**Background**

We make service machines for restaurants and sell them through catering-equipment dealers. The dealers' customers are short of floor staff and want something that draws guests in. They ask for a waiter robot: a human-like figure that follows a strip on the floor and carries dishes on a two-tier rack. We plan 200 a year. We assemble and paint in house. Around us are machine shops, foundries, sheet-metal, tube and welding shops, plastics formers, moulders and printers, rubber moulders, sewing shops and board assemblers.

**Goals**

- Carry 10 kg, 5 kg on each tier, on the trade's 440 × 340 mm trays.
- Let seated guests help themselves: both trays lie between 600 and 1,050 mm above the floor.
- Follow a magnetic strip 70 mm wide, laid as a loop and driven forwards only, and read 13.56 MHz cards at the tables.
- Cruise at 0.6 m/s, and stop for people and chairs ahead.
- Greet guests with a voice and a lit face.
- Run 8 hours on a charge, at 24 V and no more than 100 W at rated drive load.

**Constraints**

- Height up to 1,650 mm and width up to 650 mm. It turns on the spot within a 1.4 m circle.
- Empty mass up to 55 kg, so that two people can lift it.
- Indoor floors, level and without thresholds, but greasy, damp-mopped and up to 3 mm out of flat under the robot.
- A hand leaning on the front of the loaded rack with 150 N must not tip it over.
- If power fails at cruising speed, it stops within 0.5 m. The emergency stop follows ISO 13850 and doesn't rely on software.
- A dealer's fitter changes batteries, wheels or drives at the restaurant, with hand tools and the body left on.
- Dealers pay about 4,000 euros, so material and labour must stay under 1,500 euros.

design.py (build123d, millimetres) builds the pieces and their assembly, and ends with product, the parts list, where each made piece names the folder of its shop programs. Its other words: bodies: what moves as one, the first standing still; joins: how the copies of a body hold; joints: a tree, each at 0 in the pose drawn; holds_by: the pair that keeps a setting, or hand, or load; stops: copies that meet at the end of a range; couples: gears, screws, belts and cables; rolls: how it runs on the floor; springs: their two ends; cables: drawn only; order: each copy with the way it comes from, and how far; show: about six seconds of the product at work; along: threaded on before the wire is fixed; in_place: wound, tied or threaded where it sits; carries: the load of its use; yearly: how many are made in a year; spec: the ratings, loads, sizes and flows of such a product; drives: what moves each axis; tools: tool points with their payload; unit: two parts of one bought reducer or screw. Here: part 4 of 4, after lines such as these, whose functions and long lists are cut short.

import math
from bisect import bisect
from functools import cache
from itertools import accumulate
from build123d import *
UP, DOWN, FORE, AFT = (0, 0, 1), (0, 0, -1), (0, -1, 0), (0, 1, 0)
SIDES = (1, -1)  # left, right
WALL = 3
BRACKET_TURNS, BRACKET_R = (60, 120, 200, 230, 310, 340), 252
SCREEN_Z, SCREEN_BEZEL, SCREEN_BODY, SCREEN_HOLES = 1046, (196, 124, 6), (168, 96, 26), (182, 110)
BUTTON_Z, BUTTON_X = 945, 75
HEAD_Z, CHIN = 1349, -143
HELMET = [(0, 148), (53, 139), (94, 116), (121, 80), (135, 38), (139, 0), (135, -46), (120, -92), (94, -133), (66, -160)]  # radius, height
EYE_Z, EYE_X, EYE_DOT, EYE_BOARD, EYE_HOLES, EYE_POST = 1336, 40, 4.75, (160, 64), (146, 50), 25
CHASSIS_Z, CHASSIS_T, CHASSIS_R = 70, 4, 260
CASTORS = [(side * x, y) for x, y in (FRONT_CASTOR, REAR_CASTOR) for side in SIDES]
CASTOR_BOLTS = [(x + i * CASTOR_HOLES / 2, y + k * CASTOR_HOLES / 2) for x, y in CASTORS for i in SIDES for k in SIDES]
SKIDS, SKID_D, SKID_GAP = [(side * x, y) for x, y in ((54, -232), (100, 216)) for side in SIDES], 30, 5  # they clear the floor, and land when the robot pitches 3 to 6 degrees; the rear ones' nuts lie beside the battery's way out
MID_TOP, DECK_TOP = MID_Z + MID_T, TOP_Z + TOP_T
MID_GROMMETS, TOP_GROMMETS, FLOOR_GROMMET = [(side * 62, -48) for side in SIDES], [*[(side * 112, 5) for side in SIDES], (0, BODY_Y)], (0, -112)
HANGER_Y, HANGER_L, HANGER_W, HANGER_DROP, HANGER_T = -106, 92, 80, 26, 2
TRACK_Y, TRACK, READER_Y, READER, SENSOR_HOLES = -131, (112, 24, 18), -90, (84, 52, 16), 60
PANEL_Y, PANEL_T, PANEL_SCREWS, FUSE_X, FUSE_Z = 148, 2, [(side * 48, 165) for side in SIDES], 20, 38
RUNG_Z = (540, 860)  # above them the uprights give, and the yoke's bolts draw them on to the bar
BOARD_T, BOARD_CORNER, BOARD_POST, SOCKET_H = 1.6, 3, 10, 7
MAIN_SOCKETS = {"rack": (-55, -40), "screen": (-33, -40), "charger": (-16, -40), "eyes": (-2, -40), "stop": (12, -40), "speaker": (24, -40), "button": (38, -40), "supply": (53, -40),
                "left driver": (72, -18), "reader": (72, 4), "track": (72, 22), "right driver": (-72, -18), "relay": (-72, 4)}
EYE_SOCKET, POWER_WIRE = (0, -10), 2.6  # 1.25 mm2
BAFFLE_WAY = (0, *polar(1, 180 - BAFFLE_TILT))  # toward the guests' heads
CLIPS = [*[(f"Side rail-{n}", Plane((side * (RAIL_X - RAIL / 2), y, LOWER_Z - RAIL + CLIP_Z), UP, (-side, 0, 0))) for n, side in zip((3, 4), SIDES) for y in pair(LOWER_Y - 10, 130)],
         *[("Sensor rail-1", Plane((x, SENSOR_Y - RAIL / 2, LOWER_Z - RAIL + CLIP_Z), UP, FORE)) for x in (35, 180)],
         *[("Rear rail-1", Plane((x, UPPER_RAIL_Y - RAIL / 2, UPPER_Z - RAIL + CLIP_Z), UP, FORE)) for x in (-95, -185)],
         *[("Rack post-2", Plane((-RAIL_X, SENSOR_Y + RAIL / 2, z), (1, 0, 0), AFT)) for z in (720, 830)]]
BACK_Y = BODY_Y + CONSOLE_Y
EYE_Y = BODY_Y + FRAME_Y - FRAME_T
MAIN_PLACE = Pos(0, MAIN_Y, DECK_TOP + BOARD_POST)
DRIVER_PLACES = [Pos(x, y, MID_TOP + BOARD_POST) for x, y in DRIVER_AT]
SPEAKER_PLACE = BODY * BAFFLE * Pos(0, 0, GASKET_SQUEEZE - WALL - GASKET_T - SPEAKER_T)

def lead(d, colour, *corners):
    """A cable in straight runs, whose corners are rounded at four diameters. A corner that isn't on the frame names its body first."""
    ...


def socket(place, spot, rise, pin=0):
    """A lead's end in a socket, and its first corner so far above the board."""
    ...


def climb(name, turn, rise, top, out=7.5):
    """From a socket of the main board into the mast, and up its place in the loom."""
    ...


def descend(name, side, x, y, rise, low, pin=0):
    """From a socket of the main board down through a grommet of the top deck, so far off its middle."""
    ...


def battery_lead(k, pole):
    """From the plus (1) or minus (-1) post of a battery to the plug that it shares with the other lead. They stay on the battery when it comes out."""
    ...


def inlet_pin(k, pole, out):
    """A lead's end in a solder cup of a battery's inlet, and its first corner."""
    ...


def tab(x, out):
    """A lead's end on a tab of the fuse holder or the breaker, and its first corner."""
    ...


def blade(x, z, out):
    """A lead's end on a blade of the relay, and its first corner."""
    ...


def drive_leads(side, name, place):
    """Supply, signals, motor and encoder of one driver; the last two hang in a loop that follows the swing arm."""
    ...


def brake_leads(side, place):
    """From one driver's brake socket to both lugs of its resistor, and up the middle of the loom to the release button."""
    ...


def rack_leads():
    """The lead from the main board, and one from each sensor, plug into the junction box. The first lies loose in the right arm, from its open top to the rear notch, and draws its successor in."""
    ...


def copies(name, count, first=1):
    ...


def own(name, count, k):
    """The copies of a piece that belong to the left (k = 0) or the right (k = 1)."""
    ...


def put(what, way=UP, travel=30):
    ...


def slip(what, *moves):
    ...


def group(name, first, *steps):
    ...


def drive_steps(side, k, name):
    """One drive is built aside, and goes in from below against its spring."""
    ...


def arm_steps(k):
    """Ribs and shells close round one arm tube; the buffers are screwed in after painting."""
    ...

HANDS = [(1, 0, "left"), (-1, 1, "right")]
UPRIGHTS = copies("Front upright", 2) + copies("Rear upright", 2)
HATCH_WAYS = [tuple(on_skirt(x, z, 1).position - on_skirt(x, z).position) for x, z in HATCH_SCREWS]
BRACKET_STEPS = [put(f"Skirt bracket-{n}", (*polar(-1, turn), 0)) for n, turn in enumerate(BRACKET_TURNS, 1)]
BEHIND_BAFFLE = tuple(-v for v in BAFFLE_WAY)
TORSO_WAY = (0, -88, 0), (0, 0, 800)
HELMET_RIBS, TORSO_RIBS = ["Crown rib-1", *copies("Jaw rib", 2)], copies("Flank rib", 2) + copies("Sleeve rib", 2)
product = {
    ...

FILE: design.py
    # 24 V: two 12 V 22 Ah batteries, each on an XT60 plug, in series through the 15 A fuse and the 10 A breaker, on 1.25 mm2 wire, which the 10 A plugs take.
    # 24 V for the drives, 3 A rated and 7.2 A peak: from the breaker through the 30 A relay to both driver boards, each with a self-resetting 4 A fuse and a bridge that limits itself to 3.6 A.
    # 24 V for the main board, 1 A: from the breaker through the board's 3 A fuse and the power button. The board makes 12 V (0.5 A) and 5 V (1 A).
    # Motors: two-core leads from their drivers. Each driver's brake relay, when it drops, closes its motor through a resistor on the deck, so that it brakes with no power and no controller.
    # Brake resistors: 6.8 ohm 50 W, which take 2.1 A and 31 W at full speed. Each loop runs through a closed contact of the release button: while that is held, the robot wheels freely.
    # Before each start the controller tests both loops through the drivers' signal leads, and it won't drive with one open.
    # Encoders: 5 V from the main board, through the drivers' signal leads, which also pass the pulses on.
    # Stop button: one closed contact feeds the coil of the 30 A relay, the other both brake relays and the drivers' precharge; either stops the drives whatever the controller does.
    # The controller reads both contacts and the drivers' voltage, and won't start on a welded contact. Its watchdog drops all three relays.
    # Track sensor and touch screen: 12 V. Card reader: 5 V. Three ultrasonic and two tray sensors: 5 V, through the rack's eight-core lead and the junction box.
    # Eyes: 24 V, 0.13 A. Speaker: from the voice module, with a loop of slack for taking the chest off. No two sockets on a board take the same plug.
    # Charge socket: 29 V, 3 A, through the board's 5 A fuse and a diode, which keeps its pins dead, to the breaker; its third pin forbids driving. There is no fan.
    "cables": [
        *[battery_lead(k, pole) for k in (0, 1) for pole in SIDES],
        lead(POWER_WIRE, "red", *inlet_pin(0, 1, 14), *[(*inlet_pin(k, pole, 14)[1][:2], DECK_TOP + FUSE_Z + 26) for k, pole in ((0, 1), (1, -1))], *inlet_pin(1, -1, 14)[::-1]),
        lead(POWER_WIRE, "red", *inlet_pin(1, 1, 48), *tab(FUSE_X + 5, 18)[::-1]),
        lead(POWER_WIRE, "red", *tab(FUSE_X - 5, 18), *tab(5 - FUSE_X, 18)[::-1]),
        lead(POWER_WIRE, "red", *tab(-5 - FUSE_X, 24), (-60, 80, 356), (-110, 12, 356), (-110, 12, 262), (-8, 12, 262), *blade(-8, 8, 30)[::-1]),
        lead(POWER_WIRE, "red", *tab(-5 - FUSE_X, 38), (48, 72, DECK_TOP + FUSE_Z), *socket(MAIN_PLACE, MAIN_SOCKETS["supply"], 26.4, -2)[::-1]),
        lead(POWER_WIRE, "black", *inlet_pin(0, -1, 74), *socket(MAIN_PLACE, MAIN_SOCKETS["supply"], 34, 2)[::-1]),
        *[lead(2, colour, *descend("relay", -1, 6, x / 3, 36, 208, x / 6), (x, 0, 208), *blade(x, -8, 18)[::-1]) for colour, x in (("blue", -8), ("brown", 8))],
        *[wire for (side, k, name), place in zip(HANDS, DRIVER_PLACES) for wire in drive_leads(side, name, place) + brake_leads(side, place)],
        *[lead(4, "grey", *descend(name, 1, 5, y, rise, 280 - rise / 4), (0, hole, 280 - rise / 4), (0, hole, CHASSIS_Z - 2), (0, at, CHASSIS_Z - 12), (0, at, CHASSIS_Z - HANGER_DROP + 6))
          for name, y, rise, hole, at in (("track", 5, 44, FLOOR_GROMMET[1] - 7, TRACK_Y), ("reader", -3, 28, FLOOR_GROMMET[1] + 7, READER_Y))],
        lead(3, "black", *climb("speaker", 90, 40, 1020, 3), (0, -80, 1020), (0, -80, 950), (0, -115, 950), *[tuple((SPEAKER_PLACE * Pos(0, y, z)).position) for y, z in ((-55, -25), (-27.5, -12))]),
        lead(4, "black", *climb("button", 0, 30, 890), (20, 30 - 6, 900), (BUTTON_X, 14, BUTTON_Z - 36), (BUTTON_X, 10, BUTTON_Z), (BUTTON_X, BACK_Y - 37, BUTTON_Z)),
        lead(4, "yellow", *climb("stop", 60, 26, BUTTON_Z), (0, 0, BUTTON_Z), (0, BACK_Y - 47, BUTTON_Z)),
        lead(5, "black", *climb("charger", 120, 30, 880), (-18, 26, 890), (-BUTTON_X, 28, BUTTON_Z - 44), (-BUTTON_X, 28, BUTTON_Z), (-BUTTON_X, BACK_Y - WALL - 12, BUTTON_Z)),
        lead(4, "grey", *climb("screen", 180, 44, SCREEN_Z - 30), (-7.5, 18, SCREEN_Z - 30), (-7.5, 18, SCREEN_Z + 20), (-60, 18, SCREEN_Z + 20), (-60, 18, SCREEN_Z - 30), (-60, BACK_Y - SCREEN_BODY[2], SCREEN_Z - 30)),
        lead(3, "grey", *climb("eyes", 300, 50, 1030), (0, -6, 1065), (0, -6, 1240), (0, 40, 1310), (0, 30, 1390), (0, -50, 1390), (0, -50, EYE_Z + EYE_SOCKET[1]), (0, EYE_Y - EYE_POST + SOCKET_H, EYE_Z + EYE_SOCKET[1])),
        *rack_leads(),
    ],
    "order": [
        {"put": ["Chassis plate-1"]}, put(copies("Castor nut", len(CASTOR_BOLTS)) + copies("Skid nut", len(SKIDS))), put("Chassis grommet-1"),
        *[put([f"Castor {part}-{k + 1}" for part in ("plate", "fork", "wheel")], DOWN) for k in range(len(CASTORS))], put(copies("Castor bolt", len(CASTOR_BOLTS)), DOWN),
        put(copies("Skid", len(SKIDS)), DOWN), put(copies("Skid screw", len(SKIDS)), DOWN, 80),
        group("floor sensors", "Sensor hanger-1", put(["Track sensor-1", "Card reader-1"], DOWN), put(copies("Sensor screw", 4))),
        put("@floor sensors", DOWN, 80), put(copies("Hanger screw", 4), DOWN, 80), put(copies("Lower pillar", 4)), put(copies("Pillar screw", 4), DOWN, 80),
        put(copies("Guide post", 2), DOWN), put(copies("Post screw", 2)), put(copies("Bump stop", 2), DOWN, 60), put(copies("Drive spring", 2), DOWN, 60),
        *[step for hand in HANDS for step in drive_steps(*hand)],
        put(copies("Droop stop", 2), DOWN), put(copies("Stop washer", 2), DOWN), put(copies("Post screw", 2, 3), DOWN),
        put("Battery tray-1", UP, 100), put(copies("Tray screw", 2), UP, 100), put("Side pad-1", (-1, 0, 0)), put("Side pad-2", (1, 0, 0)),
        put("Battery-1", UP, 100), group("rear battery", "Battery-2", put("Battery pad-3", FORE)), put("@rear battery", AFT, 120),
        group("clamp", "Battery clamp-1", put("Battery pad-1", DOWN, 20), put("Battery pad-2", FORE)), put("@clamp", UP, 180), put(copies("Clamp screw", 2), UP, 180),
        group("middle deck", "Middle deck-1", put(copies("Driver standoff", 8) + copies("Resistor nut", 4), DOWN), put(copies("Middle grommet", 3)), put(copies("Driver board", 2)), put(copies("Board screw", 8)),
              put(copies("Brake resistor", 2)), put(copies("Resistor screw", 4)), put("Relay-1"), put("Relay screw-1"), put("Deck nut-1", DOWN)),
        put("@middle deck", UP, 100), put(copies("Upper pillar", 4), UP, 100),
        group("service panel", "Service panel-1", put(["Fuse holder-1", "Breaker-1", *copies("Battery inlet", 2)], FORE), put(copies("Panel nut", 2) + copies("Inlet screw", 4), AFT)),
        group("top deck", "Top deck-1", put(copies("Top grommet", len(TOP_GROMMETS))), put(copies("Board standoff", 4)), put("Main board-1"), put(copies("Board screw", 4, 9)), put("@service panel"),
              put(copies("Panel screw", 2), UP, 70), put(copies("Deck nut", 2, 2), DOWN)),
        put("@top deck"), put(copies("Pillar screw", 4, 5)),
        group("mast", "Mast foot-1", put(UPRIGHTS), put(copies("Mast crush tube", 2), FORE), put(copies("Mast crush tube", 2, 3), AFT), put("Waist plate-1", UP, 570), put(copies("Loom plate", 2), FORE),
              *[put([f"Rung-{2 * row + k + 1}" for row in range(len(RUNG_Z))], (side, 0, 0)) for side, k, name in HANDS],
              put(copies("Mast rivet nut", 4) + copies("Mast rivet nut", 4, 9), FORE), put(copies("Mast rivet nut", 4, 5), AFT), put("Waist grommet-1")),
        put("@mast", UP, 80), put(copies("Mast bolt", 4)), put(copies("Mast nut", 4), DOWN), {"put": copies("Cable tie", 2), "in_place": "threaded"},
        group("back skirt", "Skirt back-1", *BRACKET_STEPS[:2], *[put(insert, way, 10) for insert, way in zip(copies("Hatch insert", 4), HATCH_WAYS)]),
        group("skirt", "Skirt front-1", *BRACKET_STEPS[2:], put(copies("Seam strip", 2), AFT), put("@back skirt", AFT, 60)),
        put("@skirt", UP, 1300), put(copies("Skirt screw", len(BRACKET_TURNS)), DOWN, 80),  # it stays on: castors, skids, wheels and drives come out below, batteries and boards through the hatch
        put("Hatch-1", AFT, 60), *[put(copy, way, 15) for piece in ("Hatch washer", "Hatch screw") for copy, way in zip(copies(piece, 4), HATCH_WAYS)],
        group("yoke", "Shoulder bar-1", put(copies("Bar crush tube", 2), FORE, 50), put(copies("Arm tube", 2), DOWN, 50), *[put(f"Bar cap-{k + 1}", (side, 0, 0)) for side, k, name in HANDS],
              put(copies("Buffer boss", 4)), *arm_steps(0), *arm_steps(1)),
        put("@yoke", UP, 350), put(copies("Yoke bolt", 2), FORE, 100), put(copies("Yoke nut", 2), AFT),
        put(copies("Torso standoff", 4), AFT), put(copies("Torso standoff", 2, 5) + copies("Waist standoff", 2), FORE),
        group("back", "Torso back-1", put(own("Torso bush", 4, 0), FORE), put(copies("Screen insert", 4), AFT, 10), put(["Stop button body-1", "Stop button head-1"], AFT), put("Stop button nut-1", FORE),
              put("Stop button contacts-1", FORE), put(["Power button-1", "Release button-1"], AFT, 45), put(["Power button nut-1", "Release button nut-1"], FORE, 45),
              put("Charge socket-1", FORE), put("Charge socket nut-1", AFT)),
        put("@back", AFT, 200), put(own("Torso washer", 4, 0), AFT), put(own("Torso screw", 4, 0), AFT), put("Touch screen-1", AFT, 40), put(copies("Screen screw", 4), AFT),
        group("chest", "Torso front-1", put(own("Torso bush", 4, 1), AFT), put(TORSO_RIBS, AFT),
              put("Speaker gasket-1", BEHIND_BAFFLE), put("Speaker-1", BEHIND_BAFFLE), put(copies("Speaker screw", 4), BAFFLE_WAY), put(copies("Speaker nut", 4), BEHIND_BAFFLE)),
        slip("@chest", *TORSO_WAY), put(own("Torso washer", 4, 1), FORE), put(own("Torso screw", 4, 1), FORE), slip("Apron-1", *TORSO_WAY),
        {"put": ["Apron tie-1"], "in_place": "tied"}, {"put": ["Scarf-1"], "in_place": "tied"},
        group("head frame", "Head frame-1", *[put(own("Ear nut", 2, k), (-side, 0, 0)) for side, k, name in HANDS], put(copies("Eye standoff", 4), FORE)),
        group("head", "Helmet front-1", put("Face liner-1", AFT, 150), put(HELMET_RIBS, AFT), put("@head frame", AFT, 100), put("Helmet back-1", AFT, 60),
              *[put(what, (side, 0, 0), 40) for side, k, name in HANDS for what in (f"Ear ring-{k + 1}", own("Ear screw", 2, k), f"Ear cap-{k + 1}")]),
        slip("@head", (0, -1, 0), (0, 0, 190)),
        *[put(what, FORE, 120) for what in (copies("Head screw", 4), "Eye board-1", copies("Eye spacer", 4), "Eye filter-1", "Eye mask-1", copies("Eye screw", 4), "Visor-1")],
        group("upper tier", "Rear rail-1", put("Side rail-1", (1, 0, 0)), put("Side rail-2", (-1, 0, 0)), put("Front rail-1", FORE), put(["Front bearer-1", "Rear bearer-1"])),
        group("rack", "Sensor rail-1", put("Side rail-3", (1, 0, 0)), put("Side rail-4", (-1, 0, 0)), put("Knob rail-1", FORE), put(copies("Rack post", 2) + copies("Strut", 2)), put("@upper tier"),
              put(copies("Rack rivet nut", 10), DOWN), put([*copies("Obstacle sensor", 2), *copies("Tray sensor", 2), "Low sensor-1", "Junction box-1"], DOWN),
              put(copies("Knob screw", 6) + copies("Tray sensor screw", 2) + copies("Junction screw", 2), DOWN, 40),
              *[put(f"Cable clip-{n}", place.z_dir, 10) for n, (rail, place) in enumerate(CLIPS, 1)]),
        slip("@rack", (0, 0, 5), (0, -450, 0)), put(copies("Rack screw", 4)), put("Tray-1"), slip("Tray-2", (0, 0, 12), (0, -400, 0)),
        put(copies("Upper platter", 4)), *[slip(dish, (0, 0, 20), (0, -400, 0)) for dish in (*copies("Lower platter", 2), "Plate-1")],
    ],
    "show": [
        {"light": True, "seconds": 0.5},
        {"move": {"roll": 700}, "seconds": 2.3},
        {"light": True, "seconds": 0.9},
        {"move": {"roll": 1400}, "seconds": 2.3},
    ],
    "spec": {"size": [None, None, HEAD_Z + HELMET[0][1]], "grams": 45000, "volts": 24, "watts": 100, "run_hours": 8},
}
